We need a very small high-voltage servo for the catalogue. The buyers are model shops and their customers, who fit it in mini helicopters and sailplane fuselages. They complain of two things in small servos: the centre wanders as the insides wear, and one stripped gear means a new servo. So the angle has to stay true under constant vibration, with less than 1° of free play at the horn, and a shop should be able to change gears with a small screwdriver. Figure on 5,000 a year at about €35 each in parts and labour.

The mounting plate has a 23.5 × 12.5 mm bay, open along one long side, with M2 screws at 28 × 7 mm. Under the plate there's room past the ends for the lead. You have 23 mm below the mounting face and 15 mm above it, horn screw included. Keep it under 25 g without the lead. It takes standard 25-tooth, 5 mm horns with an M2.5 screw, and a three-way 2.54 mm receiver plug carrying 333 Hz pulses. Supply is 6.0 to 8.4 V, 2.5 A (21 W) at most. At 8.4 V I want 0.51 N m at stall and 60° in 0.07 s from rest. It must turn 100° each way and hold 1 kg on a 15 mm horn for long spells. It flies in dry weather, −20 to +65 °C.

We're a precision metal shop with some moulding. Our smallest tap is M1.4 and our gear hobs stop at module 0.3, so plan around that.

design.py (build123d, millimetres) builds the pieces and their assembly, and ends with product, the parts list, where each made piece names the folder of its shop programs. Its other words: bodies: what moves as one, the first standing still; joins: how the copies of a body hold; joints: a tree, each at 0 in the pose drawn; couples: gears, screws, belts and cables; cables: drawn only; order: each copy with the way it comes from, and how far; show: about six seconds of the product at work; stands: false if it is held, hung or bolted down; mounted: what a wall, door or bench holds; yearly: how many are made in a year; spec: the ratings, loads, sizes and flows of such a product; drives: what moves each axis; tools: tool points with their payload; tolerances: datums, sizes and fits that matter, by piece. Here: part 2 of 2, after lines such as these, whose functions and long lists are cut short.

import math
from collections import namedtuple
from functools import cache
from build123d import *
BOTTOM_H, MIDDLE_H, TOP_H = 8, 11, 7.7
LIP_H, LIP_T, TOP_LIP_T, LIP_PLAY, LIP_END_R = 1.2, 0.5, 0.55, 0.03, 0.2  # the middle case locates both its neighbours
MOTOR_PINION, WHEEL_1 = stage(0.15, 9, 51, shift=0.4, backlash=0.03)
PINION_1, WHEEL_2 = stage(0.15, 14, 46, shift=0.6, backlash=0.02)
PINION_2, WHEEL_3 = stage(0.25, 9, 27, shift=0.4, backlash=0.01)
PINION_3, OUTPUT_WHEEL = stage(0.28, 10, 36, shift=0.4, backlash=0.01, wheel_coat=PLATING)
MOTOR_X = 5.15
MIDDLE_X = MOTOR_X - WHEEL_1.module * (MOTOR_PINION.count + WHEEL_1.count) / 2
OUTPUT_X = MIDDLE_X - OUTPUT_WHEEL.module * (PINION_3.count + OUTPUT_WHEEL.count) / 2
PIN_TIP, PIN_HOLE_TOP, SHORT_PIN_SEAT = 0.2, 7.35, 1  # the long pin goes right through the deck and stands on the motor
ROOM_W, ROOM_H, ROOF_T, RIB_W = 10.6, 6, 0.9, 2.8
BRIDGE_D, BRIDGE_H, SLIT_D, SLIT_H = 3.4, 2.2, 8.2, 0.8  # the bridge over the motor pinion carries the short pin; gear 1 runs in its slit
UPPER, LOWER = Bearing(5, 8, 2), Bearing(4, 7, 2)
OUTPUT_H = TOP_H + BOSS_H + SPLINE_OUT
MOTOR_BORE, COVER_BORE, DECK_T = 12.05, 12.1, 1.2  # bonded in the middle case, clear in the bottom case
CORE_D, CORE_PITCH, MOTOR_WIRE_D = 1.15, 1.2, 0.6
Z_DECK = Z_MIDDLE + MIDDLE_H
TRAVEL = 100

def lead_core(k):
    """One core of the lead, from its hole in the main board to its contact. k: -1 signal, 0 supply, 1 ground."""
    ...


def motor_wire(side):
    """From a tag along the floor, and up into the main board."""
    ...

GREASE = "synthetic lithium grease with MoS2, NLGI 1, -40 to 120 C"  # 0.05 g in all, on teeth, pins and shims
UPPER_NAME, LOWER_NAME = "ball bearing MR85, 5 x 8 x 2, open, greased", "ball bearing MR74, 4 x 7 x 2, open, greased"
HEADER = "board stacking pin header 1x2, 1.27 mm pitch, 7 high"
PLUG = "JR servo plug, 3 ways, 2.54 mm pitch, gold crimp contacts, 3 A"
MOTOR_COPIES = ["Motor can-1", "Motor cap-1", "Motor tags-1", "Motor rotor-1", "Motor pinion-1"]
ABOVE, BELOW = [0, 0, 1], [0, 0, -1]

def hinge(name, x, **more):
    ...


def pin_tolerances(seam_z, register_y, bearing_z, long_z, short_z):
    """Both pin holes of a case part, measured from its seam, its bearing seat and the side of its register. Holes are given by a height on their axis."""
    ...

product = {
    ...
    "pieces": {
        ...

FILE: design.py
        "Lower inner ring": {"bought": LOWER_NAME, "material": "bearing steel 100Cr6", "finish": "steel", "grams": 0.08},
        "Lower outer ring": {"bought": LOWER_NAME, "material": "bearing steel 100Cr6", "finish": "steel", "grams": 0.15},
        "Sensor magnet": {"bought": "neodymium disc magnet 3 x 1.5, magnetised across its diameter", "material": "neodymium", "finish": "nickel", "grams": 0.08},
        "Header pins": {"bought": HEADER, "material": "brass, gold flash", "finish": "gold", "grams": 0.03},
        "Header bars": {"bought": HEADER, "material": "PBT-GF30", "finish": "black plastic", "grams": 0.015},
        "Foam pad": {"bought": "silicone foam pad 3 x 3 x 1.6, self-adhesive on one face", "material": "silicone", "finish": "grey rubber"},
        "Plug housing": {"bought": PLUG, "material": "PBT-GF30", "finish": "black plastic", "grams": 0.25},
        "Plug contact": {"bought": PLUG, "material": "phosphor bronze, gold plated", "finish": "gold", "grams": 0.06},
    },
    "bodies": {
        "case": ["Middle case-1"],
        "output": ["Output gear-1", "Horn screw-1", "Upper inner ring-1", "Lower inner ring-1", "Magnet carrier-1", "Sensor magnet-1"],  # the inner rings are slip fits that go round by friction
        "gear 3": ["Gear 3-1"],
        "gear 2": ["Gear 2-1"],
        "gear 1": ["Gear 1-1"],
        "rotor": ["Motor rotor-1", "Motor pinion-1"],
    },
    "joins": [
        ["Motor can-1", "Middle case-1", "glue"],
        ["Lower outer ring-1", "Middle case-1", "press"],
        ["Upper outer ring-1", "Top case-1", "press"],
        ["Short pin-1", "Middle case-1", "press"],
        ["Magnet carrier-1", "Output gear-1", "glue"],
        ["Sensor magnet-1", "Magnet carrier-1", "glue"],
        ["Insulating film-1", "Bottom case-1", "glue"],
        ["Foam pad-1", "Insulating film-1", "glue"],
        *[[f"Header pins-{n}", board, "solder"] for n in (1, 2) for board in ("Main board-1", "Sensor board-1")],
    ],
    "joints": [hinge("output", OUTPUT_X, range=[-TRAVEL, TRAVEL]), hinge("gear 3", MIDDLE_X), hinge("gear 2", MOTOR_X), hinge("gear 1", MIDDLE_X), hinge("rotor", MOTOR_X)],
    "couples": [
        {"follows": "gear 3", "drive": "output", "ratio": -OUTPUT_WHEEL.count / PINION_3.count, "between": ["Gear 3-1", "Output gear-1"]},
        {"follows": "gear 2", "drive": "gear 3", "ratio": -WHEEL_3.count / PINION_2.count, "between": ["Gear 2-1", "Gear 3-1"]},
        {"follows": "gear 1", "drive": "gear 2", "ratio": -WHEEL_2.count / PINION_1.count, "between": ["Gear 1-1", "Gear 2-1"]},
        {"follows": "rotor", "drive": "gear 1", "ratio": -WHEEL_1.count / MOTOR_PINION.count, "between": ["Motor pinion-1", "Gear 1-1"]},
    ],
    # 201:1, greased, 63% efficient: 0.51 N m at the spline takes 4 mN m and 2.3 A, of the 2.4 A that the firmware allows the motor.
    # Holding the rated torque takes 0.42 A at most, which is 0.5 W in the winding; lifting it takes 0.67 A.
    # Teeth, bores, journals and pins leave 0.6 degrees of play at the spline.
    # From rest, 60 degrees take 0.07 s, of which 0.02 s go to running up the rotor; speed is that mean
    "drives": [{"joint": "output", "by": ["Motor can-1", "Motor rotor-1"], "rated": 0.15, "peak": 0.51, "speed": 857, "brake": False}],
    "tools": [{"on": "Output gear-1", "at": [OUTPUT_X, 0, Z_DECK + OUTPUT_H], "payload_kg": 1}],  # it acts on the user's horn, 15 from the axis, where it asks the rated torque
    # Supply: 6.0 to 8.4 V from the receiver, 2.42 A at most, by the red and brown cores to J1 on the main board.
    # 3.3 V, 20 mA: regulator U2 on the main board, for the controller, the current amplifier and the angle sensor.
    # Motor: MOSFET bridge Q1 to Q4 with gate driver U3, from J2 by two wires to the motor's tags.
    # Motor current, from shunt R4 through amplifier U4 at 0.75 V an ampere, and thermistor R5 beside the motor: to the controller's ADC.
    # The firmware sets the travel limits, holds the motor to 2.4 A, and from those two signals cuts a stalled motor back to 0.8 A and a hot one to 0.5 A
    # Angle sensor: U1 on the sensor board, read over I2C through the two pin headers.
    # Command: 333 Hz pulses by the orange core to J1, through R1 to the controller U1. No brake or stop button: without supply a load turns the train back.
    "cables": [  # the first three are the cores of one flat lead
        {"d": CORE_D, "finish": "#e8a012 plastic", "through": lead_core(-1)},
        {"d": CORE_D, "finish": "#e01414 plastic", "through": lead_core(0)},
        {"d": CORE_D, "finish": "#6e2c20 plastic", "through": lead_core(1)},
        {"d": MOTOR_WIRE_D, "finish": "red plastic", "through": motor_wire(-1)},
        {"d": MOTOR_WIRE_D, "finish": "white plastic", "through": motor_wire(1)},
    ],
    "order": [
        {"put": ["Middle case-1"]},
        {"put": ["Lower outer ring-1", "Lower inner ring-1"], "from": ABOVE, "travel": 6},
        {"put": ["Short pin-1"], "from": ABOVE, "travel": 5, "grease": GREASE},  # an anvil in the empty motor bore backs the deck
        {"put": MOTOR_COPIES, "from": BELOW, "travel": 16},
        {"put": ["Large shim-1"], "from": ABOVE, "travel": 4, "grease": GREASE},
        {"put": ["Gear 1-1"], "path": [[-2, 0, 0], [0, 0, 5]], "grease": GREASE},
        {"put": ["Long pin-1"], "from": ABOVE, "travel": 5, "grease": GREASE},  # it slides through gear 1 and the deck onto the motor
        {"put": ["Small shim-1"], "from": ABOVE, "travel": 7},
        {"put": ["Gear 2-1"], "from": ABOVE, "travel": 8, "grease": GREASE},
        {"put": ["Small shim-2"], "from": ABOVE, "travel": 4},
        {"group": "shaft", "steps": [
            {"put": ["Output gear-1"]},
            {"put": ["Magnet carrier-1"], "from": BELOW, "travel": 4},
            {"put": ["Sensor magnet-1"], "from": BELOW, "travel": 3},
        ]},
        {"put": ["@shaft"], "from": ABOVE, "travel": 14, "grease": GREASE},
        {"put": ["Gear 3-1"], "from": ABOVE, "travel": 12, "grease": GREASE},
        {"group": "top", "steps": [{"put": ["Top case-1"]}, {"put": ["Upper outer ring-1", "Upper inner ring-1"], "from": BELOW, "travel": 9}]},
        {"put": ["@top"], "from": ABOVE, "travel": 14},
        {"group": "sensor", "steps": [
            {"put": ["Sensor board-1"]},
            {"put": ["Header pins-1", "Header bars-1"], "from": BELOW, "travel": 3},
            {"put": ["Header pins-2", "Header bars-2"], "from": BELOW, "travel": 3},
        ]},
        {"put": ["@sensor"], "from": BELOW, "travel": 12},
        {"put": ["Board screw-1", "Board screw-2"], "from": BELOW, "travel": 10},
        {"put": ["Grommet-1"], "from": BELOW, "travel": 8},  # it comes with the main board, threaded on its lead before soldering
        {"put": ["Main board-1"], "from": BELOW, "travel": 4},  # up to the headers' bars, and soldered from below
        {"put": ["Plug housing-1", "Plug contact-1", "Plug contact-2", "Plug contact-3"], "from": ABOVE, "travel": 10},  # it comes crimped on the lead
        {"group": "cover", "steps": [{"put": ["Bottom case-1"]}, {"put": ["Insulating film-1"], "from": ABOVE, "travel": 9}, {"put": ["Foam pad-1"], "from": ABOVE, "travel": 9}]},
        {"put": ["@cover"], "from": BELOW, "travel": 9},
        {"put": [f"Case screw-{n}" for n in (1, 2, 3, 4)], "from": BELOW, "travel": 24},
        {"put": ["Horn screw-1"], "from": ABOVE, "travel": 7},
    ],
    "show": [
        {"move": {"output": 45}, "seconds": 0.8},
        {"move": {"output": -45}, "seconds": 1},
        {"move": {"output": TRAVEL}, "seconds": 1.4},
        {"move": {"output": -TRAVEL}, "seconds": 1.8},
        {"move": {"output": 0}, "seconds": 1},
    ],
    "tolerances": {  # both pins stand in the middle case and enter the top case at once
        "Top case": pin_tolerances(0, ROOM_W / 2, ROOM_H + UPPER.width / 2, *[(ROOM_H + PIN_HOLE_TOP) / 2] * 2),
        "Middle case": pin_tolerances(MIDDLE_H, ROOM_W / 2 - LIP_PLAY, MIDDLE_H - LOWER.width / 2, MIDDLE_H - DECK_T / 2, MIDDLE_H + BRIDGE_H - SHORT_PIN_SEAT / 2),
    },
    "stands": False,
    "mounted": ["Top case-1"],  # screwed to the model's frame by its lugs
    "spec": {"grams": 20, "volts": 8.4, "watts": 21, "loads": [{"joint": "output", "newton_metres": 0.51}]},
}
